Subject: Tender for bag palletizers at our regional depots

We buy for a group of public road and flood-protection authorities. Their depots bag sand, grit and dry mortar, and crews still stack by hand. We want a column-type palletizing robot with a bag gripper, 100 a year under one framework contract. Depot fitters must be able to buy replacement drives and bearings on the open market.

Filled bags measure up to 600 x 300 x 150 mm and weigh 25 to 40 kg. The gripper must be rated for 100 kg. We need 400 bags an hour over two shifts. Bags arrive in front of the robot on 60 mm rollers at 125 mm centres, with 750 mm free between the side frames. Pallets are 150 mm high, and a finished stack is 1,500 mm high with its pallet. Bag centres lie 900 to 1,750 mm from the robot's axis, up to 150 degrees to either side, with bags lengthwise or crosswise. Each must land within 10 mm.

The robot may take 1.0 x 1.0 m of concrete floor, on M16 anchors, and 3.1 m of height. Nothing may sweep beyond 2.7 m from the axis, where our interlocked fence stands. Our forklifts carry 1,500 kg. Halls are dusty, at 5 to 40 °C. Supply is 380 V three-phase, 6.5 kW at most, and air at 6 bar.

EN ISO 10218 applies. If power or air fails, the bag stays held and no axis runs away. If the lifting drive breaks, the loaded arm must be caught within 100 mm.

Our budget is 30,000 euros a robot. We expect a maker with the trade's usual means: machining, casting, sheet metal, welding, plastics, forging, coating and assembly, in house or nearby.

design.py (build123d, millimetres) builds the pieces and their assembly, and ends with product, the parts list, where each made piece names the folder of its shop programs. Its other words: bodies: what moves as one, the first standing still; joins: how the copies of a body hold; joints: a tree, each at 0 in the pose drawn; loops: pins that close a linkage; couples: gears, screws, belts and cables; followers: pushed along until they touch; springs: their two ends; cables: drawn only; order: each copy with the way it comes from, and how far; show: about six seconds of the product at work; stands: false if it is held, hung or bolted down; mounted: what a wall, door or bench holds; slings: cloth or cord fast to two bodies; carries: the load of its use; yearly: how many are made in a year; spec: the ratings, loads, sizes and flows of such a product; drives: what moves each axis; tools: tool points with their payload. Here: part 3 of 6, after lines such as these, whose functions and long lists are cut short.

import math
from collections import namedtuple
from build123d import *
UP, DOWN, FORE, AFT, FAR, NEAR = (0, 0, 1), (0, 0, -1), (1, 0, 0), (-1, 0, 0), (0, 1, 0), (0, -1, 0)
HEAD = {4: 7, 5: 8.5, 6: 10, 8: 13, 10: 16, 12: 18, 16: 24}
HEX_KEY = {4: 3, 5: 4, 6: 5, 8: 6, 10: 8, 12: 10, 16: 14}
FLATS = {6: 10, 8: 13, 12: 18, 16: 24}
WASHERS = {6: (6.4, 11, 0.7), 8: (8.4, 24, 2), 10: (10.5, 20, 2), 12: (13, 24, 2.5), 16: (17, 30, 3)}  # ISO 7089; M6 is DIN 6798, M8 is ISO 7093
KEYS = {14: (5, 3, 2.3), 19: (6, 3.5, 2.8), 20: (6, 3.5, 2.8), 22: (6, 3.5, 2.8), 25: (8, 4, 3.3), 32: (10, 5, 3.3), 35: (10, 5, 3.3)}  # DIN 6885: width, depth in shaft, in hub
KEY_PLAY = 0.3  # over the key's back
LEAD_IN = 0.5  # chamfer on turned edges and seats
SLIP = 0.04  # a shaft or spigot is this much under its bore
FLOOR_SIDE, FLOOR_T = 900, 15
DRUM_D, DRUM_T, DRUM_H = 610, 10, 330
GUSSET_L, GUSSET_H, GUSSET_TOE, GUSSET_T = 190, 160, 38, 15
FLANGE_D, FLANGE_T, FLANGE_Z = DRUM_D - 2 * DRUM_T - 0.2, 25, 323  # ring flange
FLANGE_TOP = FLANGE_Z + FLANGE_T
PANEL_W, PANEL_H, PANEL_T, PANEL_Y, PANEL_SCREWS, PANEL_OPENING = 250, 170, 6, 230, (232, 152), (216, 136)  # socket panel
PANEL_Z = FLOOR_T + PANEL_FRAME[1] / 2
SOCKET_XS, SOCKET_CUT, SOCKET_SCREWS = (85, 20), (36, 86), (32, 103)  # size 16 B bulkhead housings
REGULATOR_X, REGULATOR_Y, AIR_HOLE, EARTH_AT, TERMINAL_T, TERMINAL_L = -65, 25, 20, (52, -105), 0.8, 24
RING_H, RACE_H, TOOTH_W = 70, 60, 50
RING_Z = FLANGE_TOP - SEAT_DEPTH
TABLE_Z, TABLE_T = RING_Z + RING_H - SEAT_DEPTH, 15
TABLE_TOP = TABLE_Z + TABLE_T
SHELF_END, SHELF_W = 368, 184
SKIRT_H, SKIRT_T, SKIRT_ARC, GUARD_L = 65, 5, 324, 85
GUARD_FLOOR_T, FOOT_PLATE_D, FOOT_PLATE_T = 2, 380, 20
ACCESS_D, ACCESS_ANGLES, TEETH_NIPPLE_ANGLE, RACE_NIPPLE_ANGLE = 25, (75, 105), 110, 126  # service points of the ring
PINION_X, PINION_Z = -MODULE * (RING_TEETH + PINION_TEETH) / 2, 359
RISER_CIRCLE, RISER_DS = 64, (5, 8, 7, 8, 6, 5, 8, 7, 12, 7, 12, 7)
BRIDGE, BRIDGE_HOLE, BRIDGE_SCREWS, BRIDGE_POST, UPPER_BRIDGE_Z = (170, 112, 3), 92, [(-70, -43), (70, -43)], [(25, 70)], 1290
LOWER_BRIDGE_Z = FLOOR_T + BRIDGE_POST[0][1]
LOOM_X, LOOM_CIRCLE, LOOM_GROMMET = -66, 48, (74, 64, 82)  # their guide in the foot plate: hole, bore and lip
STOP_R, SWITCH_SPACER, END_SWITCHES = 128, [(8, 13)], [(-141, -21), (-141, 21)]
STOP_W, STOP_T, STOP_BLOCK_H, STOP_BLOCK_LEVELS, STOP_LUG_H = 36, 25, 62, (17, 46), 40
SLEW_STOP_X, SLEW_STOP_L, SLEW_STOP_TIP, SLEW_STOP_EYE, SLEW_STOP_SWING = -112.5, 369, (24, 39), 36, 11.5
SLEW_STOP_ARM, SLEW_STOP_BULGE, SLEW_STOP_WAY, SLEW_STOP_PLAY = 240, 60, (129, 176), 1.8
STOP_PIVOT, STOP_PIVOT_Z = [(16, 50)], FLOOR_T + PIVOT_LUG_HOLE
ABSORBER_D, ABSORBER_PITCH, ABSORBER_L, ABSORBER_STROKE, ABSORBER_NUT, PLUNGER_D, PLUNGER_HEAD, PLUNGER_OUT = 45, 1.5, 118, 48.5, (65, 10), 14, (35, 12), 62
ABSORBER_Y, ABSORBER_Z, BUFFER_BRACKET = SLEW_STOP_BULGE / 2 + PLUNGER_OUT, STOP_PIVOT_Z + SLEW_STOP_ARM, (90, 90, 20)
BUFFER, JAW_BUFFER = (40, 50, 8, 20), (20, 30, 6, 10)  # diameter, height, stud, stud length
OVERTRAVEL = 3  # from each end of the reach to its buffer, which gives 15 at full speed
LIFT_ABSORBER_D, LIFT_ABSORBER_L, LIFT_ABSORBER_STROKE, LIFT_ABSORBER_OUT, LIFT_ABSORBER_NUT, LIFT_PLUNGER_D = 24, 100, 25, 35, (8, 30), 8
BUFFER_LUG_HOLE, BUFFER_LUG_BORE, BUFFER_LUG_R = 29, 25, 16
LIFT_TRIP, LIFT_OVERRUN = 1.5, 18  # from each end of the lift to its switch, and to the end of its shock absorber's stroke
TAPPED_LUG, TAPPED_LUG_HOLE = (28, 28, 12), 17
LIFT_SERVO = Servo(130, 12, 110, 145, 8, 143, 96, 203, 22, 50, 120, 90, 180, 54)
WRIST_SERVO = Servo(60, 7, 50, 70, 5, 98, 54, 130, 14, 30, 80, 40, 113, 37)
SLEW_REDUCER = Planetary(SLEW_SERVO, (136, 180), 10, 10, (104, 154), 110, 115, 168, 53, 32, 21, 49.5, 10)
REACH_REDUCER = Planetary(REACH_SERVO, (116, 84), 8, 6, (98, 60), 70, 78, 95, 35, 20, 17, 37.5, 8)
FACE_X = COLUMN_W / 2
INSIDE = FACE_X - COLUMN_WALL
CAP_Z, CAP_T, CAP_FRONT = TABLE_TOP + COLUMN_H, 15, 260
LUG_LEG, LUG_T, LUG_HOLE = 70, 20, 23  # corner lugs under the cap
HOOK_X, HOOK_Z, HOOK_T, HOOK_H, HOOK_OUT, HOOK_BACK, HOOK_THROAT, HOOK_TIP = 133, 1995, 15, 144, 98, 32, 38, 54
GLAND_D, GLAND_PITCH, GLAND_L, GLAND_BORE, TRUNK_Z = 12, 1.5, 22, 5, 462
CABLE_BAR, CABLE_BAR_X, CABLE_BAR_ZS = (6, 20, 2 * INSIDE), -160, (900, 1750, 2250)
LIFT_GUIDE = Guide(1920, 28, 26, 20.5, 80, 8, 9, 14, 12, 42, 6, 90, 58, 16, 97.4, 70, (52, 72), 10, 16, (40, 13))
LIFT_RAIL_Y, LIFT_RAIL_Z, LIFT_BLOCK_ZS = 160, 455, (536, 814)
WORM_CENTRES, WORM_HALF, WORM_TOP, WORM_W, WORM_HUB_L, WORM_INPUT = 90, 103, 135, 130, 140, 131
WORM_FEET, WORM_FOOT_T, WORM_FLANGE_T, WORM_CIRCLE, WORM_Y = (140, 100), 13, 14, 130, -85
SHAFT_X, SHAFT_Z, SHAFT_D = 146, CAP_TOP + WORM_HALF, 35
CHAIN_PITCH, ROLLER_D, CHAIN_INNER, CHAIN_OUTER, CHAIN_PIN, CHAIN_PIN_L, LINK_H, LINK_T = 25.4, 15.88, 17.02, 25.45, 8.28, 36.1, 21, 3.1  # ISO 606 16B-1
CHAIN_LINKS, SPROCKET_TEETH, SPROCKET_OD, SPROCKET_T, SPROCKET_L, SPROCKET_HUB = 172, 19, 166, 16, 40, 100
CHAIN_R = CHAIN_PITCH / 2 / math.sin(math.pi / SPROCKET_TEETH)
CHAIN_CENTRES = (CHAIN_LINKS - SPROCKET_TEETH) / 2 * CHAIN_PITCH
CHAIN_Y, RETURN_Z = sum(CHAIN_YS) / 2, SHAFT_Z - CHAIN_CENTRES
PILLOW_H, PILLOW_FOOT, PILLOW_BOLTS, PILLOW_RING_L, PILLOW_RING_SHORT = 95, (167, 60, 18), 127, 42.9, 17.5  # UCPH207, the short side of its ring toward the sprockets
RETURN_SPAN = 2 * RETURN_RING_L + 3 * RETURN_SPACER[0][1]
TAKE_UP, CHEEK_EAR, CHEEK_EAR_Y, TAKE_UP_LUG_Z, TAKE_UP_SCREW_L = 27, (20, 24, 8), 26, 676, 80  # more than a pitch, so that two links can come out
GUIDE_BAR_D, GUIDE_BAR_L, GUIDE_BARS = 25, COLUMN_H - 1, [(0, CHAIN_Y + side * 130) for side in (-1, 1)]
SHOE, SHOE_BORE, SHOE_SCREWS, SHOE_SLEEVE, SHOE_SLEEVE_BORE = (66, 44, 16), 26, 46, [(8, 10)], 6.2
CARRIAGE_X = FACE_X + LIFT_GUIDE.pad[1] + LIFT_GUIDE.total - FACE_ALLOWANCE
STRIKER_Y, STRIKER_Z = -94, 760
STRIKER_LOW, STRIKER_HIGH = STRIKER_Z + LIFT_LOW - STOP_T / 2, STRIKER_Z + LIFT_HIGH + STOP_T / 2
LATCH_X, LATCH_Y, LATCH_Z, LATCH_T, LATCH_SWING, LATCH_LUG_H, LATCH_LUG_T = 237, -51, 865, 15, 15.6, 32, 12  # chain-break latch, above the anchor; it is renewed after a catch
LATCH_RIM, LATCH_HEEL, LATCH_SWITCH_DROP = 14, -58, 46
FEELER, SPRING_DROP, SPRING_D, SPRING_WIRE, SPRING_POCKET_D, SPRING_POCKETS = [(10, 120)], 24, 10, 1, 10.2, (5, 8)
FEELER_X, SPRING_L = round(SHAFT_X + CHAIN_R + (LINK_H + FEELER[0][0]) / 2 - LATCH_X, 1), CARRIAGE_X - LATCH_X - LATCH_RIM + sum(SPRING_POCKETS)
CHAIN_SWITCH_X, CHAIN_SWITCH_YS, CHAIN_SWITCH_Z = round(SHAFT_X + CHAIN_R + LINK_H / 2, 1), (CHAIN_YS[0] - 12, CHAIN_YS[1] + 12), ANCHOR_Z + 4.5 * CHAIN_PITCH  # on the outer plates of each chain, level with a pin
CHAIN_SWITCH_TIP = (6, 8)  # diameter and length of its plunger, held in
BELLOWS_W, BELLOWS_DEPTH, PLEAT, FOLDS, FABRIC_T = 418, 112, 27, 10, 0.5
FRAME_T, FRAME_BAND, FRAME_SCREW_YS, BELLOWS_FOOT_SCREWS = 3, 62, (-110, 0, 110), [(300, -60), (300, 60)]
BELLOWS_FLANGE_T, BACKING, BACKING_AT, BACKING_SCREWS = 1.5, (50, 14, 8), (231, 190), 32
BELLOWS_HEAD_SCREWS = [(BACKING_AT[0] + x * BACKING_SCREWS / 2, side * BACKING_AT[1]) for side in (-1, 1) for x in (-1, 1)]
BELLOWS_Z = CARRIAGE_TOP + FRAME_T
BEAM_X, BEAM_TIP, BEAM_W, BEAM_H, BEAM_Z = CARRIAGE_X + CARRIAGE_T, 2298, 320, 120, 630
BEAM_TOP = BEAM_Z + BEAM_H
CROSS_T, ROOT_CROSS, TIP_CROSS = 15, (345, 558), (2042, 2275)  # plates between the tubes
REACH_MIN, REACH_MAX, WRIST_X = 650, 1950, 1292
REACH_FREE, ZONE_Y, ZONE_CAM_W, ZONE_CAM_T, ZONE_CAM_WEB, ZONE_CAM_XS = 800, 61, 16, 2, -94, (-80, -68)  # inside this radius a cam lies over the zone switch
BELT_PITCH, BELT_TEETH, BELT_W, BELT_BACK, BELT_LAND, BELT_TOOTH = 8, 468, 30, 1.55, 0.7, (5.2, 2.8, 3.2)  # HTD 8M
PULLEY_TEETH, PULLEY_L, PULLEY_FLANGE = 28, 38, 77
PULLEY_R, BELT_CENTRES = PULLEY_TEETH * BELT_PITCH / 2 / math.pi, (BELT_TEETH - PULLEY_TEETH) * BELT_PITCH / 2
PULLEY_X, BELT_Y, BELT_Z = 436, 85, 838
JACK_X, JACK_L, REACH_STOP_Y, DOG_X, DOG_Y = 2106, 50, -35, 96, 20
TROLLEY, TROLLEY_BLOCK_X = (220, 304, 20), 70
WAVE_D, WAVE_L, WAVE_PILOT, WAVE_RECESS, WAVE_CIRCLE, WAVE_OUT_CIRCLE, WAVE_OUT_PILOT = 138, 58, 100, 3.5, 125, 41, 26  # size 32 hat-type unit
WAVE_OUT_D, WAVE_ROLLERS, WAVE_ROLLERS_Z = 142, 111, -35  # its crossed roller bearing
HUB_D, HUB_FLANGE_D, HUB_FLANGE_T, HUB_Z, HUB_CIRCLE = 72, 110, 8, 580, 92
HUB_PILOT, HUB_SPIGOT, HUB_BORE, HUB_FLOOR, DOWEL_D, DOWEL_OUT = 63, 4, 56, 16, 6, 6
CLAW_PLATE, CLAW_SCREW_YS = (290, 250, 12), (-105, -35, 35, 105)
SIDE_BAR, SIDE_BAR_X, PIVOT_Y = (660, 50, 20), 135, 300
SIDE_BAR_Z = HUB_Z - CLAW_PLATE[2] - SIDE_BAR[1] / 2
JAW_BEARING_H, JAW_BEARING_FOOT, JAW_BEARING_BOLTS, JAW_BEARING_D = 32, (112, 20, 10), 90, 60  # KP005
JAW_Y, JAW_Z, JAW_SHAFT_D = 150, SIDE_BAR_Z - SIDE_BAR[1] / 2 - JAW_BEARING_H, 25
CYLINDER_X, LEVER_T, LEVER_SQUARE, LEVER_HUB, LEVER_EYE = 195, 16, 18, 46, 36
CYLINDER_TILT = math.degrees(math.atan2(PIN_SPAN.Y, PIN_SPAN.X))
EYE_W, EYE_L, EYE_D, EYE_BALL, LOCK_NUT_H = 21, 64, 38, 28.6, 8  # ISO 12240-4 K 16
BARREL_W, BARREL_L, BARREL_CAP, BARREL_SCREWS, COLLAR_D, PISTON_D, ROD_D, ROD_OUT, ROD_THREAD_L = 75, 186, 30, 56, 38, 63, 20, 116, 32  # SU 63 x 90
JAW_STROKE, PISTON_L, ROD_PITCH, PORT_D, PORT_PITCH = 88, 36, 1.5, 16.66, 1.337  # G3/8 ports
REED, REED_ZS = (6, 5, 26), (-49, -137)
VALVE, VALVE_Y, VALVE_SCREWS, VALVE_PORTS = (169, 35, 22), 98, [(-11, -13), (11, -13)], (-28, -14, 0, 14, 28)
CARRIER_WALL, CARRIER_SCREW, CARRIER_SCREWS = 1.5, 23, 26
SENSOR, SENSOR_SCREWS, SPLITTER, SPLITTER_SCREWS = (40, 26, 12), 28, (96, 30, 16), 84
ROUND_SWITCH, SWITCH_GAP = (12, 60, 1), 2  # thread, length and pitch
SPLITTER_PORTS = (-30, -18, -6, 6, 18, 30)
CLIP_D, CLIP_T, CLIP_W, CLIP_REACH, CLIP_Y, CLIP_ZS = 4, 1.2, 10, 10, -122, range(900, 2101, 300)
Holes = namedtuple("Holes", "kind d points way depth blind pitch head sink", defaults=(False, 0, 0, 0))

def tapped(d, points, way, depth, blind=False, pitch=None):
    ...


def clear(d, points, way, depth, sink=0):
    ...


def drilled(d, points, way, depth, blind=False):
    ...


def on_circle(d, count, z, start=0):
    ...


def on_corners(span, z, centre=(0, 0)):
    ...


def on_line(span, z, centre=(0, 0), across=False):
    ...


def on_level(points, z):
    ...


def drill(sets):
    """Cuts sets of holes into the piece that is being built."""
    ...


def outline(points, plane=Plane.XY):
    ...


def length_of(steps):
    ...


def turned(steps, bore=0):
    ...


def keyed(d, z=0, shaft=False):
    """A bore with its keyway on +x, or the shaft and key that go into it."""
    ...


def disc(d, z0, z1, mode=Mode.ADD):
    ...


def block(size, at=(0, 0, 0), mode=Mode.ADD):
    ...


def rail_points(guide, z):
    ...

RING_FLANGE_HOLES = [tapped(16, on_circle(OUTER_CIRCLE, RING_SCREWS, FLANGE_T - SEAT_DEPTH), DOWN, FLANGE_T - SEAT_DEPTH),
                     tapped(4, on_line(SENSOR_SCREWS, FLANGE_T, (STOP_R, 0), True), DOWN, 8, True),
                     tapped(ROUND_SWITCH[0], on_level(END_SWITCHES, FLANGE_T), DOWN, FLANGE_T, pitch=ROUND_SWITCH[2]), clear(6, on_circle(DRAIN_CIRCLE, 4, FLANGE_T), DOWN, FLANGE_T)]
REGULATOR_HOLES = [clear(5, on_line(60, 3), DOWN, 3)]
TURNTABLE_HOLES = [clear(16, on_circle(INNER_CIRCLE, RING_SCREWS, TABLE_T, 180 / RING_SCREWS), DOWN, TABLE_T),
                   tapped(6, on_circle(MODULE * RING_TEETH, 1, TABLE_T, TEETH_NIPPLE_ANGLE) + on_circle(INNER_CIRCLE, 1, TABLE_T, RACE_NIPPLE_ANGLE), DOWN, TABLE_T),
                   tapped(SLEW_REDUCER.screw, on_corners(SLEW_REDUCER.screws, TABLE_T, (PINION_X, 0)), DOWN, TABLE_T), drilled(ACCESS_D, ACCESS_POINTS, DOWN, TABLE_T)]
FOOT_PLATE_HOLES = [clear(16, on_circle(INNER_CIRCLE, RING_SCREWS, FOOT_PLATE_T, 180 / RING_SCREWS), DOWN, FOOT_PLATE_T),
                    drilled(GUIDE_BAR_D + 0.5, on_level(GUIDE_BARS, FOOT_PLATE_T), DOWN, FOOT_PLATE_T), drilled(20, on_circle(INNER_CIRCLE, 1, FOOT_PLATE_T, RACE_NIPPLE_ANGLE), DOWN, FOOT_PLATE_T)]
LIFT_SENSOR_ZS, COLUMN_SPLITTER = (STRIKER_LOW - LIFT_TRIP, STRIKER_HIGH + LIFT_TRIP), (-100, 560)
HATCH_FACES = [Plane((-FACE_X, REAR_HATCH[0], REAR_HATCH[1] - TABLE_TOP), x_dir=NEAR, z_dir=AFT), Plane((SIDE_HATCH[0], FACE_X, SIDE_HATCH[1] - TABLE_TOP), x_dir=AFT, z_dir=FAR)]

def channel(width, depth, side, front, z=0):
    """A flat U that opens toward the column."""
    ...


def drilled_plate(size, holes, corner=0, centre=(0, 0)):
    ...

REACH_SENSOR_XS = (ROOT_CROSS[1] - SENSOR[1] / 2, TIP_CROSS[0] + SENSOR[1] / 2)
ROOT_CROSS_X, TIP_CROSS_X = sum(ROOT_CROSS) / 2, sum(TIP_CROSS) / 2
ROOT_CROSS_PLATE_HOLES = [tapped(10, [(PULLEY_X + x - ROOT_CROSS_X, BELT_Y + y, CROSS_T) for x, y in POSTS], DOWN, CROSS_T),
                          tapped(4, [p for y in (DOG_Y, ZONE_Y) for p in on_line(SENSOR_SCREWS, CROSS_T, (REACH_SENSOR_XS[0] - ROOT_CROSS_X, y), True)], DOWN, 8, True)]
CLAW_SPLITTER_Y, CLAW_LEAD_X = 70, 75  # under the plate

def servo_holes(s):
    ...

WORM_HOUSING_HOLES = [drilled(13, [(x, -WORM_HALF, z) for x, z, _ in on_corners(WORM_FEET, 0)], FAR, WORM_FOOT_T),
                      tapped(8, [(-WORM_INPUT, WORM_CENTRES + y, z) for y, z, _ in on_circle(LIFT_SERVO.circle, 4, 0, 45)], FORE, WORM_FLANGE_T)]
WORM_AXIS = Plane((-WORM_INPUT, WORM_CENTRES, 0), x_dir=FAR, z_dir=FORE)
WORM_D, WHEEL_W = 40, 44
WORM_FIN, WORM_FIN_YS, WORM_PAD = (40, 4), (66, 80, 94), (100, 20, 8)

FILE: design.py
def make_worm_housing():
    height, rim, web = WORM_HALF + WORM_TOP, 10, WORM_W / 2 - 14
    with BuildPart() as piece:
        block((2 * WORM_HALF, height, WORM_W), (0, WORM_TOP - height / 2, -WORM_W / 2))
        for side in (-1, 1):
            face = Plane((0, 0, side * web), x_dir=FORE, z_dir=(0, 0, side))
            with BuildSketch(face):  # sunk side, round a boss with eight lobes
                with Locations((0, side * (WORM_TOP - height / 2))):
                    RectangleRounded(2 * (WORM_HALF - rim), height - 2 * rim, 4)
                Circle(WORM_CIRCLE / 2 + 2, mode=Mode.SUBTRACT)
                with PolarLocations(WORM_CIRCLE / 2, 8):
                    Circle(14, mode=Mode.SUBTRACT)
                with Locations(*on_line(WORM_FEET[0], 0, (0, -side * WORM_HALF))):
                    Rectangle(40, 2 * WORM_FOOT_T, mode=Mode.SUBTRACT)
                with Locations((0, side * (WORM_CENTRES + 18))):  # cooling rib
                    Rectangle(2 * WORM_HALF, WORM_FIN[1], mode=Mode.SUBTRACT)
                with Locations(*[(end * (WORM_HALF - WORM_FIN[0] / 2), side * y) for end in (-1, 1) for y in WORM_FIN_YS]):  # short fins beside the rating plate's pad
                    Rectangle(*WORM_FIN, mode=Mode.SUBTRACT)
            extrude(amount=WORM_W, mode=Mode.SUBTRACT)
            with Locations(face):
                block(WORM_PAD, (0, side * (WORM_CENTRES + 3), 0))
                disc(110, 0, 16)
                disc(80, 14, 16, Mode.SUBTRACT)
                for x, y, _ in on_line(WORM_FEET[0], 0, (0, side * (WORM_FOOT_T + 14 - WORM_HALF))):  # room for the nuts on the feet
                    block((40, 28, 14), (x, y, -14), Mode.SUBTRACT)
            drill([drilled(10, on_circle(WORM_CIRCLE, 8, side * WORM_W / 2), (0, 0, -side), 16)])
        block((36, WORM_HALF - rim, 64), (WORM_HALF, -(WORM_HALF + rim) / 2, -32), Mode.SUBTRACT)  # hollow between the front feet
        drill([drilled(13, [(WORM_HALF, y, side * WORM_FEET[1] / 2) for y in (-70, 102) for side in (-1, 1)] + [(WORM_HALF, 30, 0)], AFT, rim)])
        with BuildSketch(WORM_AXIS):  # motor flange
            RectangleRounded(LIFT_SERVO.flange, LIFT_SERVO.flange, 8)
        extrude(amount=WORM_FLANGE_T)
        with Locations(WORM_AXIS):
            disc(88, 0, WORM_INPUT - WORM_HALF + 1)
            disc(68, WORM_INPUT + WORM_HALF - 2, WORM_INPUT + WORM_HALF, Mode.SUBTRACT)
            disc(LIFT_SERVO.pilot, 0, 4, Mode.SUBTRACT)
            disc(WORM_D + 0.1, 0, WORM_INPUT + 80.2, Mode.SUBTRACT)
        disc(2 * WORM_CENTRES - WORM_D + 8, -WHEEL_W / 2 - 0.2, WHEEL_W / 2 + 0.2, Mode.SUBTRACT)
        disc(50.1, -WORM_W, WORM_W, Mode.SUBTRACT)
        drill(WORM_HOUSING_HOLES)
    return piece.part


def make_worm_wheel():
    with BuildPart() as piece:
        disc(2 * WORM_CENTRES - WORM_D - 1, -WHEEL_W / 2, WHEEL_W / 2)
        disc(50, -WORM_HUB_L / 2, WORM_HUB_L / 2)
        extrude(keyed(SHAFT_D), amount=WORM_HUB_L, both=True, mode=Mode.SUBTRACT)
    return piece.part


def make_worm():
    with BuildPart() as piece:
        disc(WORM_D, -WORM_INPUT - 80, -5)
        extrude(keyed(LIFT_SERVO.shaft), amount=-LIFT_SERVO.shaft_l, mode=Mode.SUBTRACT)
    return piece.part


WAVE_HOUSING_HOLES = [tapped(6, on_circle(WAVE_CIRCLE, 8, 0, 22.5), DOWN, 16)]
FLEXSPLINE_HOLES = [tapped(8, on_circle(WAVE_OUT_CIRCLE, 6, -WAVE_L), UP, 13), drilled(DOWEL_D + 0.1, on_circle(WAVE_OUT_CIRCLE, 1, -WAVE_L, 90), UP, DOWEL_OUT + 2)]
CUP_D, WAVE_FLANGE_T, WAVE_PLATE_T = 82, 22, 11


def roller_row(play):
    r, z = WAVE_ROLLERS / 2, WAVE_ROLLERS_Z
    return outline([(r - 1, z - 8 - play), (r + 7 + play, z), (r - 1, z + 8 + play)], Plane.XZ)


def make_wave_housing():
    with BuildPart() as piece:
        disc(WAVE_D, -WAVE_FLANGE_T, 0)
        disc(WAVE_ROLLERS, WAVE_PLATE_T + 1 - WAVE_L, 0)
        disc(WAVE_PILOT - SLIP, 0, WAVE_RECESS - 0.5)
        chamfer(piece.edges().group_by(Axis.Z)[-1], LEAD_IN)
        revolve(roller_row(0), axis=Axis.Z)
        disc(CUP_D + 0.2, -WAVE_L, WAVE_RECESS, Mode.SUBTRACT)
        drill(WAVE_HOUSING_HOLES)
    return piece.part


def make_flexspline():  # with the outer ring of the bearing and the output plate
    with BuildPart() as piece:
        disc(WAVE_OUT_D, -WAVE_L, -WAVE_FLANGE_T - 2)
        disc(WAVE_ROLLERS + 0.2, WAVE_PLATE_T - WAVE_L, 0, Mode.SUBTRACT)
        revolve(roller_row(0.15), axis=Axis.Z, mode=Mode.SUBTRACT)
        disc(CUP_D, -WAVE_L, -1)
        disc(CUP_D - 2, 22 - WAVE_L, 0, Mode.SUBTRACT)
        disc(WAVE_OUT_PILOT, -WAVE_L, HUB_SPIGOT + 1 - WAVE_L, Mode.SUBTRACT)
        drill(FLEXSPLINE_HOLES)
    return piece.part


WAVE_GENERATOR_HOLES = [clear(5, [(0, 0, -15)], UP, 5)]


def make_wave_generator():
    with BuildPart() as piece:
        disc(CUP_D - 2.2, -15, -2)
        disc(30, -15, 10)
        extrude(keyed(WRIST_SERVO.shaft, TROLLEY[2]), amount=-WRIST_SERVO.shaft_l, mode=Mode.SUBTRACT)
        drill(WAVE_GENERATOR_HOLES)
    return piece.part


def rail_section(g, play=0):
    w, n, h = g.width / 2 + play, g.waist / 2 + play, g.height
    half = [(w, 0), (w, 0.45 * h), (n, 0.58 * h), (n, 0.68 * h), (w, 0.8 * h), (w, 0.95 * h + play), (w - 0.05 * h, h + play)]
    return outline(half + [(-y, z) for y, z in half[::-1]], Plane.YZ)


def rail_holes(g):
    return Holes("drill", g.hole, rail_points(g, g.height), DOWN, g.height, head=g.head, sink=g.sink)


def block_holes(g):
    return [tapped(g.tap, on_corners(g.screws, g.total), DOWN, g.deep)]


def make_rail(g):
    with BuildPart() as piece:
        extrude(rail_section(g), amount=g.length, dir=FORE)
        drill([rail_holes(g)])
    return piece.part


def make_rail_block(g):
    with BuildPart() as piece:
        block((g.steel_l, g.body_w, g.total - g.gap), (0, 0, g.gap))
        block((g.steel_l, g.block_w, g.flange), (0, 0, g.total - g.flange))
        block((g.block_l, g.body_w - 2, g.total - g.gap - 2), (0, 0, g.gap))  # end caps and wipers
        with Locations(Plane((0, 0, (g.height + g.total) / 2 - 1), z_dir=FORE)):
            disc(6.5, 0, g.block_l / 2 + 9)  # grease nipple
        extrude(rail_section(g, 0.1), amount=g.block_l, both=True, mode=Mode.SUBTRACT)
        drill(block_holes(g))
    return piece.part


def pillow_block(height, foot, bolts, hole, head_d, head_w, ring_d):
    with BuildPart() as piece:
        with BuildSketch():
            RectangleRounded(*foot[:2], 5)
        extrude(amount=foot[2])
        with BuildSketch(Plane.XZ):
            with Locations((0, height)):
                Circle(head_d / 2)
            Trapezoid(head_d + 4, height, 84, align=(Align.CENTER, Align.MIN))
        extrude(amount=head_w / 2, both=True)
        drill([drilled(hole, on_line(bolts, foot[2]), DOWN, foot[2]), drilled(ring_d + 0.1, [(0, -head_w, height)], FAR, 2 * head_w)])
        with Locations(Plane((0, 0, height), z_dir=FAR)):
            disc(ring_d + 8.1, -4.1, 4.1, Mode.SUBTRACT)
    return piece.part


def make_inner_ring(bore, ring_d, length, short=None):
    short = short or length / 2
    with BuildPart() as piece:
        disc(ring_d, -short, length - short)
        disc(ring_d + 8, -4, 4)
        disc(bore, -length, length, Mode.SUBTRACT)
    return piece.part


PILLOW_RING_D, JAW_RING_D, IDLER_RING_D = 46, 32, 28


def make_pillow_block():
    return pillow_block(PILLOW_H, PILLOW_FOOT, PILLOW_BOLTS, 17, 92, 33, PILLOW_RING_D)


def make_jaw_bearing():
    return pillow_block(JAW_BEARING_H, JAW_BEARING_FOOT, JAW_BEARING_BOLTS, 9.5, JAW_BEARING_D, 18, JAW_RING_D)


JAW_RING_HOLES = [tapped(5, [(JAW_RING_D / 2 + 3, 0, -16)], AFT, 7.5)]


def make_jaw_bearing_ring():
    with BuildPart() as piece:
        add(make_inner_ring(JAW_SHAFT_D, JAW_RING_D, JAW_BEARING_FOOT[1] + 4))
        disc(JAW_RING_D + 6, -21, -11)  # locking collar
        disc(JAW_SHAFT_D, -21, 0, Mode.SUBTRACT)
        drill(JAW_RING_HOLES)
    return piece.part


def sprocket_rim():
    """ISO 606 teeth, with a roller's seat on +x."""
    seat = ROLLER_D / 2 + 0.1
    with BuildSketch() as sketch:
        Circle(SPROCKET_OD / 2)
        with PolarLocations(CHAIN_R, SPROCKET_TEETH):
            Circle(seat, mode=Mode.SUBTRACT)
            Polygon((-0.42 * seat, -0.9 * seat), (8, -12.6), (8, 12.6), (-0.42 * seat, 0.9 * seat), align=None, mode=Mode.SUBTRACT)
    return sketch.sketch


def idler_race(length):
    disc(IDLER_RING_D + 0.1, -length, length, Mode.SUBTRACT)
    disc(IDLER_RING_D + 8.1, -4.1, 4.1, Mode.SUBTRACT)


def make_drive_sprocket():
    with BuildPart() as piece:
        extrude(sprocket_rim(), amount=SPROCKET_T / 2, both=True)
        disc(SPROCKET_HUB, SPROCKET_T / 2 - SPROCKET_L, 0)
        extrude(keyed(SHAFT_D), amount=SPROCKET_L, both=True, mode=Mode.SUBTRACT)
    return piece.part


def make_return_sprocket():
    with BuildPart() as piece:
        extrude(sprocket_rim(), amount=SPROCKET_T / 2, both=True)
        idler_race(SPROCKET_T)
    return piece.part


def round_loop(run, pitch, teeth, radius, centres, out=0):
    """The point so many pitches along a loop round two like wheels, at the origin and at +x; it starts under the first."""
    straight, wrap = centres / pitch, teeth / 2
    if run <= straight:
        return Vector(run * pitch, -radius - out)
    if run <= straight + wrap:
        return Vector(centres, 0) + Vector(0, -radius - out).rotate(Axis.Z, (run - straight) * 360 / teeth)
    if run <= 2 * straight + wrap:
        return Vector(centres - (run - straight - wrap) * pitch, radius + out)
    return Vector(0, radius + out).rotate(Axis.Z, (run - 2 * straight - wrap) * 360 / teeth)


def make_lift_chain():
    with BuildPart() as inner:
        with BuildSketch(Plane.XY.offset(CHAIN_INNER / 2)):
            SlotCenterToCenter(CHAIN_PITCH, LINK_H)
        extrude(amount=(CHAIN_OUTER - CHAIN_INNER) / 2)
        mirror(about=Plane.XY)
        with GridLocations(CHAIN_PITCH, 0, 2, 1):
            Cylinder(ROLLER_D / 2, CHAIN_INNER)
    with BuildPart() as outer:
        with BuildSketch(Plane.XY.offset(CHAIN_OUTER / 2 + 0.2)):
            SlotCenterToCenter(CHAIN_PITCH, LINK_H)
        extrude(amount=LINK_T)
        with GridLocations(CHAIN_PITCH, 0, 2, 1):
            disc(CHAIN_PIN, CHAIN_OUTER / 2, CHAIN_PIN_L / 2)
    pins = [round_loop(k, CHAIN_PITCH, SPROCKET_TEETH, CHAIN_R, CHAIN_CENTRES) for k in range(CHAIN_LINKS + 1)]
    links = [Location((p + q) / 2, (0, 0, math.degrees(math.atan2(q.Y - p.Y, q.X - p.X)))) for p, q in zip(pins, pins[1:])]
    one, *others = [inner.solid().moved(place) for place in links[::2]] + [outer.solid().moved(place * Rot(turn, 0, 0)) for place in links[1::2] for turn in (0, 180)]
    with BuildPart() as piece:
        add(one.fuse(*others, glue=True))
    return piece.part


def make_reach_belt():
    root, tip, height = BELT_TOOTH
    tooth = [(-root, 0), (-tip, height), (tip, height), (root, 0)]
    with BuildPart() as piece:
        with BuildSketch():
            with Locations((BELT_CENTRES / 2, 0)):
                SlotCenterToCenter(BELT_CENTRES, 2 * (PULLEY_R + BELT_BACK))
            add(Face(Wire.make_polygon([round_loop(k + 0.5 + along / 2 / BELT_PITCH, BELT_PITCH, PULLEY_TEETH, PULLEY_R, BELT_CENTRES, -BELT_LAND - deep)
                                        for k in range(BELT_TEETH) for along, deep in tooth])), mode=Mode.SUBTRACT)
        extrude(amount=BELT_W)
    return piece.part


def toothed_drum(length):
    root, tip, height = BELT_TOOTH
    land = PULLEY_R - BELT_LAND - 0.03
    groove = [(land, -root / 2 - 0.1), (land - height - 0.2, -tip / 2), (land - height - 0.2, tip / 2), (land, root / 2 + 0.1)]
    teeth = [Vector(math.sqrt(r * r - y * y), y).rotate(Axis.Z, (k + 0.5) * 360 / PULLEY_TEETH) for k in range(PULLEY_TEETH) for r, y in groove]
    extrude(outline(teeth), amount=BELT_W / 2 + 1, both=True)
    disc(PULLEY_FLANGE, -length / 2, -BELT_W / 2 - 1)
    disc(PULLEY_FLANGE, BELT_W / 2 + 1, length / 2)


def make_drive_pulley():
    with BuildPart() as piece:
        toothed_drum(PULLEY_L)
        extrude(keyed(REACH_REDUCER.shaft), amount=PULLEY_L, both=True, mode=Mode.SUBTRACT)
    return piece.part


def make_idler_pulley():
    with BuildPart() as piece:
        toothed_drum(PULLEY_L - 2)
        idler_race(PULLEY_L)
    return piece.part


# ---------------------------------------------------------------- Bought covers, pneumatics and electrics
BELLOWS_H = CAP_Z - BELLOWS_Z
BELLOWS_HOLES = [tapped(5, [(x - FACE_X, y, 0) for x, y in BELLOWS_FOOT_SCREWS], UP, 7)]


def rivet_nuts(sets):
    for h in sets:
        with Locations(*[Plane(p, z_dir=h.way) for p in h.points]):
            disc(h.d + 4, 0, h.depth)
    drill(sets)


def make_bellows():
    with BuildPart() as piece:
        loft([channel(BELLOWS_W - 2 * PLEAT * (k % 2), BELLOWS_DEPTH - PLEAT * (k % 2), FABRIC_T, FABRIC_T, BELLOWS_H * k / 2 / FOLDS) for k in range(2 * FOLDS + 1)], ruled=True)
        for z, way in ((0, UP), (BELLOWS_H, DOWN)):  # end flanges
            extrude(channel(BELLOWS_W, BELLOWS_DEPTH, PLEAT - 1, PLEAT - 1, z), amount=BELLOWS_FLANGE_T, dir=way)
        rivet_nuts(BELLOWS_HOLES)
        drill([drilled(6, [(x - FACE_X, y, BELLOWS_H) for x, y in BELLOWS_HEAD_SCREWS], DOWN, BELLOWS_FLANGE_T)])
    return piece.part


def carrier_holes(c):
    """Nuts in the fixed end, plain holes in the moving end."""
    fixed, moving = ([(CARRIER_SCREW - run, side * (c.radius + c.height / 2), z * CARRIER_SCREWS / 2) for z in (-1, 1)] for side, run in ((-1, c.fixed), (1, c.moving)))
    return [tapped(5, fixed, FAR, 7), drilled(6, moving, NEAR, CARRIER_WALL)]


def make_cable_carrier(c):
    """An enclosed drag chain, with a slot between its links; the loop is centred on the origin."""
    with BuildPart() as piece:
        with BuildLine() as path:
            Line((-c.fixed, -c.radius), (0, -c.radius))
            ThreePointArc((0, -c.radius), (c.radius, 0), (0, c.radius))
            Line((0, c.radius), (-c.moving, c.radius))
        with BuildSketch(Plane((-c.fixed, -c.radius, 0), x_dir=FAR, z_dir=FORE)):
            Rectangle(c.height, c.width)
            Rectangle(c.height - 2 * CARRIER_WALL, c.width - 2 * CARRIER_WALL, mode=Mode.SUBTRACT)
        sweep(path=path.wire())
        links = round(path.wire().length / c.link)
        with Locations(*[Plane(path.wire() @ (k / links), x_dir=UP, z_dir=path.wire() % (k / links)) for k in range(2, links - 1)]):
            Box(c.width - 2 * CARRIER_WALL, c.height + 4, c.link / 3, mode=Mode.SUBTRACT)
        rivet_nuts(carrier_holes(c)[:1])
        drill(carrier_holes(c)[1:])
        with Locations((-c.moving, c.radius - c.height / 2, 0)):  # the end bracket is open to the driver
            Box(4 * CARRIER_SCREW, c.height, c.width - 2 * CARRIER_WALL, mode=Mode.SUBTRACT)
    return piece.part


BARREL_PORTS = [(0, BARREL_W / 2, z) for z in (-BARREL_CAP / 2, BARREL_CAP / 2 - BARREL_L)]
CYLINDER_BARREL_HOLES = [tapped(8, on_corners((BARREL_SCREWS,) * 2, -BARREL_L), UP, 16), tapped(PORT_D, BARREL_PORTS, NEAR, 10, pitch=PORT_PITCH)]


def make_cylinder_barrel():
    with BuildPart() as piece:
        for z, length, width in ((0, BARREL_CAP, BARREL_W), (0, BARREL_L, BARREL_W - 3), (BARREL_CAP - BARREL_L, BARREL_CAP, BARREL_W)):
            with BuildSketch(Plane.XY.offset(z)):
                RectangleRounded(width, width, 6)
            extrude(amount=-length)
        disc(COLLAR_D - 0.1, -BARREL_L - 4, 24)
        disc(PISTON_D, BARREL_CAP - BARREL_L, -BARREL_CAP, Mode.SUBTRACT)
        disc(ROD_D + 6, 10 - BARREL_L, -10, Mode.SUBTRACT)
        disc(ROD_D + 0.1, -BARREL_CAP, 24, Mode.SUBTRACT)
        with PolarLocations(BARREL_W / 2 - 1.5, 4):  # sensor slots
            block((2 * REED[1] - 4, REED[0], BARREL_L - 2 * BARREL_CAP), (0, 0, BARREL_CAP - BARREL_L), Mode.SUBTRACT)
        drill([*CYLINDER_BARREL_HOLES, drilled(6, BARREL_PORTS, NEAR, BARREL_W / 2), drilled(8, on_corners((BARREL_SCREWS,) * 2, 0), DOWN, 16)])
    return piece.part


def make_cylinder_rod():
    with BuildPart() as piece:
        disc(PISTON_D - 0.1, -BARREL_CAP - 1 - PISTON_L, -BARREL_CAP - 1)
        disc(ROD_D, -BARREL_CAP - 1, ROD_OUT)
        disc(16, ROD_OUT, ROD_OUT + ROD_THREAD_L)
    return piece.part


ROD_END_HOLES = [tapped(16, [(-EYE_L, 0, 0)], FORE, 28, pitch=ROD_PITCH)]


def make_rod_end():
    with BuildPart() as piece:
        Cylinder(EYE_D / 2, 15)
        with Locations(Plane((-EYE_L, 0, 0), z_dir=FORE)):
            disc(22, 0, EYE_L - 22)
            disc(14, 0, EYE_L - 16)
        Sphere(EYE_BALL / 2 + 0.08, mode=Mode.SUBTRACT)
        drill(ROD_END_HOLES)
    return piece.part


def make_rod_end_ball():
    with BuildPart() as piece:
        Sphere(EYE_BALL / 2)
        Box(EYE_D, EYE_D, EYE_W, mode=Mode.INTERSECT)
        Cylinder(8.02, EYE_W, mode=Mode.SUBTRACT)
    return piece.part


ELBOW_H, ELBOW_OUT, PILOT_AT, PILOT_OUT = 10, 28, 17, 14


def port_fitting(side):
    """A banjo elbow with a throttle screw, and a 4 mm push-in socket on one side of its stem."""
    with BuildPart() as piece:
        disc(PORT_D, -8, 0)
        disc(22, 0, ELBOW_H + 9)
        disc(10, 0, ELBOW_H + 12)
        with Locations(Plane((PILOT_AT, 0, ELBOW_H), z_dir=(0, side, 0))):
            disc(9, 0, PILOT_OUT)
            disc(4, PILOT_OUT - 8, PILOT_OUT, Mode.SUBTRACT)
        with Locations(Plane((0, 0, ELBOW_H), z_dir=FORE)):
            disc(14, 0, ELBOW_OUT)
            disc(6, 0, ELBOW_OUT, Mode.SUBTRACT)
        disc(7, -8, ELBOW_H + 4, Mode.SUBTRACT)
    return piece.part


def make_flow_control():  # on the port that opens the jaw; its branch pilots the check valve
    return port_fitting(1)

def make_check_valve():  # screwed into the port that shuts the jaw, it locks the air in if the supply or a tube fails
    return port_fitting(-1)


def make_slew_buffer():  # with its stop collar
    with BuildPart() as piece:
        disc(ABSORBER_D, 0, ABSORBER_L)
        disc(ABSORBER_NUT[0], 0, ABSORBER_NUT[1])
        disc(PLUNGER_D + 0.1, 0, ABSORBER_L - 20, Mode.SUBTRACT)
        disc(2 * PLUNGER_D + 0.1, 30, 40 + ABSORBER_STROKE, Mode.SUBTRACT)
    return piece.part


def make_buffer_plunger():
    with BuildPart() as piece:
        disc(PLUNGER_HEAD[0], -PLUNGER_OUT, PLUNGER_HEAD[1] - PLUNGER_OUT)
        disc(PLUNGER_D, -PLUNGER_OUT, 30)
        disc(2 * PLUNGER_D, 30, 40)
    return piece.part


BUFFER_NUT_HOLES = [tapped(ABSORBER_D, [(0, 0, 0)], UP, ABSORBER_NUT[1], pitch=ABSORBER_PITCH)]


def make_buffer_nut():
    with BuildPart() as piece:
        with BuildSketch():
            Circle(ABSORBER_NUT[0] / 2)
            with PolarLocations(ABSORBER_NUT[0] / 2, 4):
                Rectangle(5, 6, mode=Mode.SUBTRACT)
        extrude(amount=ABSORBER_NUT[1])
        drill(BUFFER_NUT_HOLES)
    return piece.part


def make_lift_buffer():  # its front face is the fixed stop
    with BuildPart() as piece:
        disc(LIFT_ABSORBER_D, 0, LIFT_ABSORBER_L)
        chamfer(piece.edges().group_by(Axis.Z)[-1], ABSORBER_PITCH)
        disc(LIFT_PLUNGER_D + 0.1, 0, 30, Mode.SUBTRACT)
        disc(2 * LIFT_PLUNGER_D + 0.1, 30, 40 + LIFT_ABSORBER_STROKE, Mode.SUBTRACT)
    return piece.part


def make_lift_plunger():
    with BuildPart() as piece:
        disc(LIFT_PLUNGER_D, -LIFT_ABSORBER_STROKE, 30)
        disc(2 * LIFT_PLUNGER_D, 30, 40)
    return piece.part


def make_round_switch():  # its face is at the origin
    with BuildPart() as piece:
        disc(ROUND_SWITCH[0], 0, ROUND_SWITCH[1])
    return piece.part


def make_chain_switch():  # a taut chain holds its plunger in; the tip is at the origin
    with BuildPart() as piece:
        disc(CHAIN_SWITCH_TIP[0], 0, CHAIN_SWITCH_TIP[1] + 2)
        disc(ROUND_SWITCH[0], CHAIN_SWITCH_TIP[1], ROUND_SWITCH[1])
    return piece.part


def make_access_plug():
    with BuildPart() as piece:
        disc(ACCESS_D + 0.4, -10, 0)
        disc(ACCESS_D - 6, -10, 0, Mode.SUBTRACT)
        disc(ACCESS_D + 5, 0, 2)
    return piece.part


def make_reed_switch():
    with BuildPart() as piece:
        Box(*REED)
    return piece.part


VALVE_HOLES = [clear(4, on_level(VALVE_SCREWS, VALVE[2]), DOWN, VALVE[2])]
SENSOR_HOLES = [clear(4, on_line(SENSOR_SCREWS, SENSOR[2]), DOWN, SENSOR[2], 6)]
SPLITTER_HOLES = [clear(4, on_line(SPLITTER_SCREWS, SPLITTER[2]), DOWN, SPLITTER[2], 10)]
SOCKET_HOLES = [clear(4, on_corners(SOCKET_SCREWS, 6), DOWN, 6)]


def make_jaw_valve():  # supply in the middle, then the two outlets that open, then the two that shut; without exhaust silencers
    with BuildPart() as piece:
        block((76, *VALVE[1:]))
        block((VALVE[0], 26, VALVE[2] - 1), (0, 0, 0.5))  # pilots and coils
        with Locations(*[Plane((x, VALVE[1] / 2, VALVE[2] / 2), z_dir=FAR) for x in VALVE_PORTS]):
            disc(13, 0, 8)
            disc(8, 0, 8, Mode.SUBTRACT)
        drill(VALVE_HOLES)
    return piece.part


def make_filter_regulator():
    with BuildPart() as piece:
        block((76, 40, 3))
        block((42, 42, 46))
        with Locations(Plane((0, 0, 25), z_dir=FAR)):
            disc(36, -100, 0)  # bowl
            disc(30, 0, 62)  # knob
        disc(38, 46, 60)  # gauge with pressure switch
        disc(15, -PANEL_T - 12, 0)  # outlet
        with Locations(Plane((0, 0, 30), z_dir=AFT)):
            disc(14, 0, 23)  # inlet
        drill(REGULATOR_HOLES)
    return piece.part


def make_proximity_switch():
    return drilled_plate(SENSOR, SENSOR_HOLES, 2)


def make_splitter_box():
    with BuildPart() as piece:
        block(SPLITTER)
        fillet(piece.edges().filter_by(Axis.Z), 4)
        with Locations(*[Plane((x, -SPLITTER[1] / 2, SPLITTER[2] / 2), z_dir=NEAR) for x in SPLITTER_PORTS]):
            disc(9, 0, 4)  # M8 sockets
        drill(SPLITTER_HOLES)
    return piece.part


def make_bulkhead_socket():
    with BuildPart() as piece:
        with BuildSketch():
            RectangleRounded(43, 115, 4)
        extrude(amount=6)
        with BuildSketch(Plane.XY.offset(-PANEL_T - 12)):
            RectangleRounded(SOCKET_CUT[0] - 2, SOCKET_CUT[1] - 2, 4)
        extrude(amount=PANEL_T + 41)
        block((28, 76, 16), (0, 0, 13), Mode.SUBTRACT)
        block((4, 10, 16), (12, 20, 13))  # polarising key
        drill(SOCKET_HOLES)
    return piece.part


def make_grommet(hole, bore, lip, wall):
    with BuildPart() as piece:
        disc(hole, 0, wall)
        disc(lip, -2, 0)
        disc(lip, wall, wall + 2)
        disc(bore, -2, wall + 2, Mode.SUBTRACT)
    return piece.part


def make_gland():
    with BuildPart() as piece:
        with BuildSketch():
            RegularPolygon(7.5, 6, major_radius=False)
        extrude(amount=3.5)
        disc(GLAND_D, -8, 5.5)
        revolve(outline([(0, 5.5), (8.35, 5.5), (8.35, 16), (GLAND_D / 2, GLAND_L), (0, GLAND_L)], Plane.XZ), axis=Axis.Z)
        disc(GLAND_BORE, -8, GLAND_L, Mode.SUBTRACT)
    return piece.part


RISERS = on_circle(RISER_CIRCLE, len(RISER_DS), -2, -75)


def make_cable_entry():
    with BuildPart() as piece:
        disc(BRIDGE_HOLE, 0, BRIDGE[2])
        disc(BRIDGE_HOLE + 8, -2, 0)
        disc(BRIDGE_HOLE + 8, BRIDGE[2], BRIDGE[2] + 2)
        drill([drilled(d + 0.4, [p], UP, BRIDGE[2] + 4) for d, p in zip(RISER_DS, RISERS)])
    return piece.part


def make_earth_lug():
    with BuildPart() as piece:
        disc(12, 0, TERMINAL_T)
        block((TERMINAL_L / 2 + 2, 4, TERMINAL_T), (TERMINAL_L / 4 + 1, 0, 0))
        disc(WASHERS[6][0], 0, TERMINAL_T, Mode.SUBTRACT)
        with Locations(Plane((0, 0, 3), z_dir=FORE)):
            disc(6.4, TERMINAL_L / 2, TERMINAL_L)
    return piece.part


def make_latch_spring():
    with BuildPart() as piece:
        disc(SPRING_D, 0, SPRING_L)
        disc(SPRING_D - 2 * SPRING_WIRE, 0, SPRING_L, Mode.SUBTRACT)
    return piece.part


def make_spring_pin(d, length):
    with BuildPart() as piece:
        revolve(turned([(d, length)], 0.6 * d), axis=Axis.Z)
        block((d, d / 10, length), (d / 2, 0, 0), Mode.SUBTRACT)
    return piece.part


NIPPLE = [(0, 3), (1.25, 3), (1.25, -5.5), (2.4, -5.5), (3, -4.9), (3, 3), (2.45, 4.4), (2.45, 5.8), (3.25, 6.8), (3.25, 7.9), (1.6, 10.5), (0, 10.5)]  # DIN 71412 A, M6


def make_grease_nipple():
    with BuildPart() as piece:
        with BuildSketch():
            RegularPolygon(3.5, 6, major_radius=False, rotation=30)
            Circle(2, mode=Mode.SUBTRACT)
        extrude(amount=3)
        revolve(outline(NIPPLE, Plane.XZ), axis=Axis.Z)
    return piece.part


def make_lead_clip():  # the screw is at the origin, and the lead runs along y
    with BuildPart() as piece:
        block((CLIP_REACH + CLIP_W / 2, CLIP_W, 2 * CLIP_T), (CLIP_REACH / 2 - CLIP_W / 4, 0, 0))
        with Locations(Plane((CLIP_REACH, 0, CLIP_D / 2 + CLIP_T), z_dir=FAR)):
            Cylinder(CLIP_D / 2 + CLIP_T, CLIP_W)
            Cylinder(CLIP_D / 2, CLIP_W, mode=Mode.SUBTRACT)
        disc(5.3, 0, 2 * CLIP_T, Mode.SUBTRACT)
    return piece.part


def make_buffer(size):
    d, height, stud, stud_l = size
    with BuildPart() as piece:
        disc(d, 0, height)
        chamfer(piece.edges().group_by(Axis.Z)[-1], 2)
        disc(stud, -stud_l, 0)
    return piece.part


# ---------------------------------------------------------------- Standard parts
def make_screw(standard, d, length):
    head = {"ISO4762": [(d / 2, 0), (HEAD[d] / 2, 0), (HEAD[d] / 2, 0.9 * d), (HEAD[d] / 2 - 0.09 * d, d), (0, d)],
            "ISO7380": [(d / 2, 0), (d / 2 + 2.25, 0), (d / 2 + 2.25, 0.1 * d), (d / 2 + 1.3, 0.33 * d), (0.38 * d, 0.55 * d), (0, 0.55 * d)],
            "ISO10642": [(d / 2, -0.62 * d), (1.12 * d, 0), (0, 0)],
            "ISO4017": [(d / 2, 0), (0, 0)], "ISO4026": [(d / 2, 0), (0, 0)], "ROD": [(d / 2, 0), (0, 0)]}[standard]
    with BuildPart() as piece:
        revolve(outline([(0, -length), (d / 2 - 0.6, -length), (d / 2, 0.6 - length), *head], Plane.XZ), axis=Axis.Z)
        if standard == "ISO4017":
            with BuildSketch():
                RegularPolygon(FLATS[d] / 2, 6, major_radius=False)
            extrude(amount=0.625 * d)
        elif standard != "ROD":
            with BuildSketch(Plane.XY.offset(head[-1][1])):
                RegularPolygon(HEX_KEY[d] / 2 * (1 if standard == "ISO4762" else 0.75), 6, major_radius=False)
            extrude(amount=-d * (0.55 if standard == "ISO4762" else 0.35), mode=Mode.SUBTRACT)
    return piece.part


def make_nut(d, height, flats=None):
    with BuildPart() as piece:
        with BuildSketch():
            RegularPolygon((flats or FLATS[d]) / 2, 6, major_radius=False)
            Circle(d / 2, mode=Mode.SUBTRACT)
        extrude(amount=height)
    return piece.part


def make_washer(d):
    bore, outside, thickness = WASHERS[d]
    with BuildPart() as piece:
        disc(outside, 0, thickness)
        disc(bore, 0, thickness, Mode.SUBTRACT)
    return piece.part


def make_shoe_sleeve():
    with BuildPart() as piece:
        disc(SHOE_SLEEVE[0][0], 0, length_of(SHOE_SLEEVE))
        disc(SHOE_SLEEVE_BORE, 0, length_of(SHOE_SLEEVE), Mode.SUBTRACT)
    return piece.part


def make_key(d, length):
    width, depth, rise = KEYS[d]
    with BuildPart() as piece:
        with BuildSketch():
            SlotOverall(length - 0.1, width)
        extrude(amount=depth + rise - KEY_PLAY)
    return piece.part


# ---------------------------------------------------------------- Where each copy stands
def at(x=0, y=0, z=0, up=UP, along=None):
    """A place: the piece's origin, the way its z points, and the way its x points."""
    return Plane((x, y, z), x_dir=along or (FAR if up[0] else FORE), z_dir=up).location


def seats(places, holes, lift=0):
    """The places of the screws that sit in a set of holes."""
    return [place * at(*(Vector(p) + Vector(holes.way) * (holes.sink - lift)), up=tuple(-w for w in holes.way)) for place in places for p in holes.points]


def raised(places, height):
    return [place * Pos(0, 0, height) for place in places]


def both_jaws(*places):
    return [Pos(WRIST_X, 0, 0) * Rot(0, 0, turn) * place for turn in (0, 180) for place in places]


def on_cylinder(run, up, along=None):
    """A place on the far cylinder's axis, so far from its pivot."""
    return Pos(CYLINDER_X, -PIVOT_Y, SIDE_BAR_Z) * Rot(CYLINDER_TILT, 0, 0) * at(0, run, 0, up, along)


def plugs(servo_place, s, outlet):
    return [servo_place * at(*p, up=FORE, along=outlet) for p in servo_holes(s)[1].points]


AT = {}
# Pedestal
AT["Floor plate"] = [at()]
AT["Drum"] = [at(z=FLOOR_T)]
AT["Gusset"] = [Rot(0, 0, 45 + 90 * k) * at(DRUM_D / 2, GUSSET_T / 2, FLOOR_T, NEAR) for k in range(4)]
AT["Ring flange"] = [at(z=FLANGE_Z)]
AT["Socket panel"] = [PANEL := at(0, PANEL_Y - PANEL_T, PANEL_Z, FAR, AFT)]
AT["Panel frame"] = raised([PANEL], -PANEL_T)
AT["Power socket"], AT["Signal socket"] = ([PANEL * Pos(x, 0, PANEL_T)] for x in SOCKET_XS)
AT["Filter regulator"] = [PANEL * Pos(REGULATOR_X, REGULATOR_Y, PANEL_T)]
AT["Earth lock washer"] = [PANEL * at(*EARTH_AT, -PANEL_T, DOWN, FAR)]
AT["Earth lug"] = raised(AT["Earth lock washer"], WASHERS[6][2])
AT["Earth nut"] = raised(AT["Earth lug"], TERMINAL_T)
AT["Slewing ring gear"] = AT["Slewing ring inner race"] = [at(z=RING_Z)]
AT["Upper lip seal"], AT["Lower lip seal"] = [at(z=RING_Z + RACE_H)], [at(0, 0, RING_Z + RING_H - RACE_H, DOWN)]
# Stops, buffers and switches: slew, then lift, then reach
BUFFER_GAP = BUFFER[1] + OVERTRAVEL
REACH_STOP_XS = (REACH_MIN - TROLLEY[0] / 2 - BUFFER_GAP, REACH_MAX + TROLLEY[0] / 2 + BUFFER_GAP)
AT["Slew stop"] = [at(SLEW_STOP_X - STOP_T / 2, 0, STOP_PIVOT_Z, FORE)]
AT["Stop pivot"] = [at(SLEW_STOP_X - length_of(STOP_PIVOT) / 2, 0, STOP_PIVOT_Z, FORE)]
AT["Pivot lug"] = [at(SLEW_STOP_X + side * (STOP_T + SLEW_STOP_PLAY) / 2, 0, FLOOR_T, (side, 0, 0), (0, side, 0)) for side in (-1, 1)]
AT["Slew buffer"] = AT["Buffer plunger"] = [at(SLEW_STOP_X, side * ABSORBER_Y, ABSORBER_Z, (0, side, 0)) for side in (1, -1)]
AT["Buffer nut"] = raised(AT["Slew buffer"], ABSORBER_NUT[1] + BUFFER_BRACKET[2])
AT["Buffer bracket"] = [at(SLEW_STOP_X, side * (ABSORBER_Y + ABSORBER_NUT[1] + BUFFER_BRACKET[2] / 2) - BUFFER_BRACKET[2] / 2, FLANGE_Z, FAR) for side in (1, -1)]
AT["Round switch"] = [*[at(x, y, TABLE_Z - STOP_LUG_H - SWITCH_GAP, DOWN) for x, y in END_SWITCHES], at(LATCH_X + LATCH_RIM + SWITCH_GAP, LATCH_Y, LATCH_Z - LATCH_SWITCH_DROP, FORE)]
AT["Switch nut"] = [*[at(x, y, FLANGE_TOP, UP, FAR) for x, y in END_SWITCHES], at(BEAM_X, LATCH_Y, LATCH_Z - LATCH_SWITCH_DROP, FORE, UP), *[at(BEAM_X, y, CHAIN_SWITCH_Z, FORE, UP) for y in CHAIN_SWITCH_YS]]
AT["Chain switch"] = [at(CHAIN_SWITCH_X, y, CHAIN_SWITCH_Z, FORE) for y in CHAIN_SWITCH_YS]
AT["Stop block"] = [at(REACH_STOP_XS[0] - STOP_T, REACH_STOP_Y, BEAM_TOP, FORE), at(REACH_STOP_XS[1], REACH_STOP_Y, BEAM_TOP, FORE), at(JACK_X - STOP_T / 2, BELT_Y, BEAM_TOP, FORE)]
AT["Stop lug"] = [at(CARRIAGE_X, STRIKER_Y, STRIKER_Z - STOP_T / 2, UP, FAR), at(STOP_R, -STOP_T / 2, TABLE_Z, FAR)]
AT["Lift buffer"] = AT["Lift plunger"] = [at(FACE_X + BUFFER_LUG_HOLE, STRIKER_Y, STRIKER_LOW - LIFT_OVERRUN, DOWN, FAR), at(FACE_X + BUFFER_LUG_HOLE, STRIKER_Y, STRIKER_HIGH + LIFT_OVERRUN, UP, NEAR)]
AT["Buffer lug"] = [place * Pos(0, -BUFFER_LUG_HOLE, LIFT_ABSORBER_OUT) for place in AT["Lift buffer"]]
AT["Lift buffer nut"] = raised(AT["Lift buffer"], LIFT_ABSORBER_OUT - LIFT_ABSORBER_NUT[0]) + raised(AT["Lift buffer"], LIFT_ABSORBER_OUT + STOP_T)
AT["Buffer"] = [at(x, REACH_STOP_Y, BEAM_TOP + STOP_BLOCK_LEVELS[1], way) for x, way in zip(REACH_STOP_XS, (FORE, AFT))]
AT["Switch spacer"] = seats(AT["Ring flange"], RING_FLANGE_HOLES[1])
AT["Proximity switch"] = [at(STOP_R, 0, FLANGE_TOP + length_of(SWITCH_SPACER), UP, FAR), *[at(FACE_X, STRIKER_Y, z, FORE, UP) for z in LIFT_SENSOR_ZS],
                          *[at(x, DOG_Y, BEAM_TOP, UP, FAR) for x in REACH_SENSOR_XS], at(REACH_SENSOR_XS[0], ZONE_Y, BEAM_TOP, UP, FAR)]
BEAM_SPLITTER = (405, -40)
ROOT_CROSS_PLATE_HOLES += [tapped(4, on_line(SPLITTER_SCREWS, CROSS_T, (BEAM_SPLITTER[0] - ROOT_CROSS_X, BEAM_SPLITTER[1])), DOWN, 8, True)]
AT["Splitter box"] = [at(FACE_X, *COLUMN_SPLITTER, FORE, DOWN), at(*BEAM_SPLITTER, BEAM_TOP, UP, AFT), at(WRIST_X, CLAW_SPLITTER_Y, HUB_Z - CLAW_PLATE[2], DOWN, AFT)]
# Turntable and slew drive
AT["Turntable"] = [at(z=TABLE_Z)]
AT["Skirt"] = [Rot(0, 0, -SKIRT_ARC / 2) * at(z=TABLE_Z - SKIRT_H)]
AT["Pinion guard"] = [at(-SHELF_END, 0, TABLE_Z - SKIRT_H)]
AT["Guard floor"] = [at(z=TABLE_Z - SKIRT_H - GUARD_FLOOR_T)]
AT["Foot plate"] = [at(z=TABLE_TOP)]
AT["Turntable washer"] = seats(AT["Foot plate"], FOOT_PLATE_HOLES[0])
AT["Access plug"] = seats(AT["Turntable"], TURNTABLE_HOLES[3])
AT["Loom grommet"] = [at(LOOM_X, 0, TABLE_TOP)]
UPPER_BRIDGE_X = TAPPED_LUG_HOLE - INSIDE - BRIDGE_SCREWS[0][1]
AT["Bridge post"] = [at(x, y, FLOOR_T) for x, y in BRIDGE_SCREWS]
AT["Cable entry"] = [at(z=LOWER_BRIDGE_Z), at(UPPER_BRIDGE_X, 0, UPPER_BRIDGE_Z)]
AT["Cable bridge"] = [entry * Rot(0, 0, turn) for entry, turn in zip(AT["Cable entry"], (0, -90))]
AT["Grease nipple"] = seats(AT["Turntable"], TURNTABLE_HOLES[1])  # for the ring's teeth, and behind the side hatch for its balls
AT["Slew reducer"] = AT["Slew planet carrier"] = [at(PINION_X, 0, TABLE_TOP)]
AT["Slew sun gear"] = [at(PINION_X, 0, TABLE_TOP, UP, AFT)]
AT["Slew servo"] = AT["Slew rotor"] = raised(AT["Slew sun gear"], SLEW_REDUCER.length)
AT["Pinion"] = [at(PINION_X, 0, PINION_Z)]
# Column
AT["Column"] = [at(z=TABLE_TOP)]
AT["Lifting hook"] = [at(HOOK_X + HOOK_T, -FACE_X, HOOK_Z, AFT, NEAR), at(HOOK_X, FACE_X, HOOK_Z, FORE)]
AT["Lift rail pad"] = [at(FACE_X, side * LIFT_RAIL_Y, LIFT_RAIL_Z, FORE, UP) for side in (-1, 1)]
AT["Lift rail"] = raised(AT["Lift rail pad"], LIFT_GUIDE.pad[1])
AT["Lift block"] = [rail * Pos(z - LIFT_RAIL_Z, 0, 0) for z in LIFT_BLOCK_ZS for rail in AT["Lift rail"]]
AT["Guide bar"] = [at(x, y, CAP_Z - GUIDE_BAR_L) for x, y in GUIDE_BARS]
TAKE_UP_YS = [CHAIN_Y + side * (RETURN_SPAN / 2 + CHEEK_EAR_Y) for side in (-1, 1)]
AT["Tapped lug"] = [*[at(-INSIDE, y, UPPER_BRIDGE_Z - TAPPED_LUG[2], UP, NEAR) for y, _ in BRIDGE_SCREWS], *[at(FACE_X, y, TAKE_UP_LUG_Z, UP, NEAR) for y in TAKE_UP_YS]]
AT["Corner lug"] = [Rot(0, 0, 90 * k) * at(-INSIDE, -INSIDE, CAP_Z - LUG_T) for k in range(4)]
AT["Cable bar"] = [at(CABLE_BAR_X, -CABLE_BAR[2] / 2, z, FAR) for z in CABLE_BAR_ZS]
AT["Hatch cover"] = [AT["Column"][0] * face.location for face in HATCH_FACES]
AT["Cap"] = [at(z=CAP_Z)]
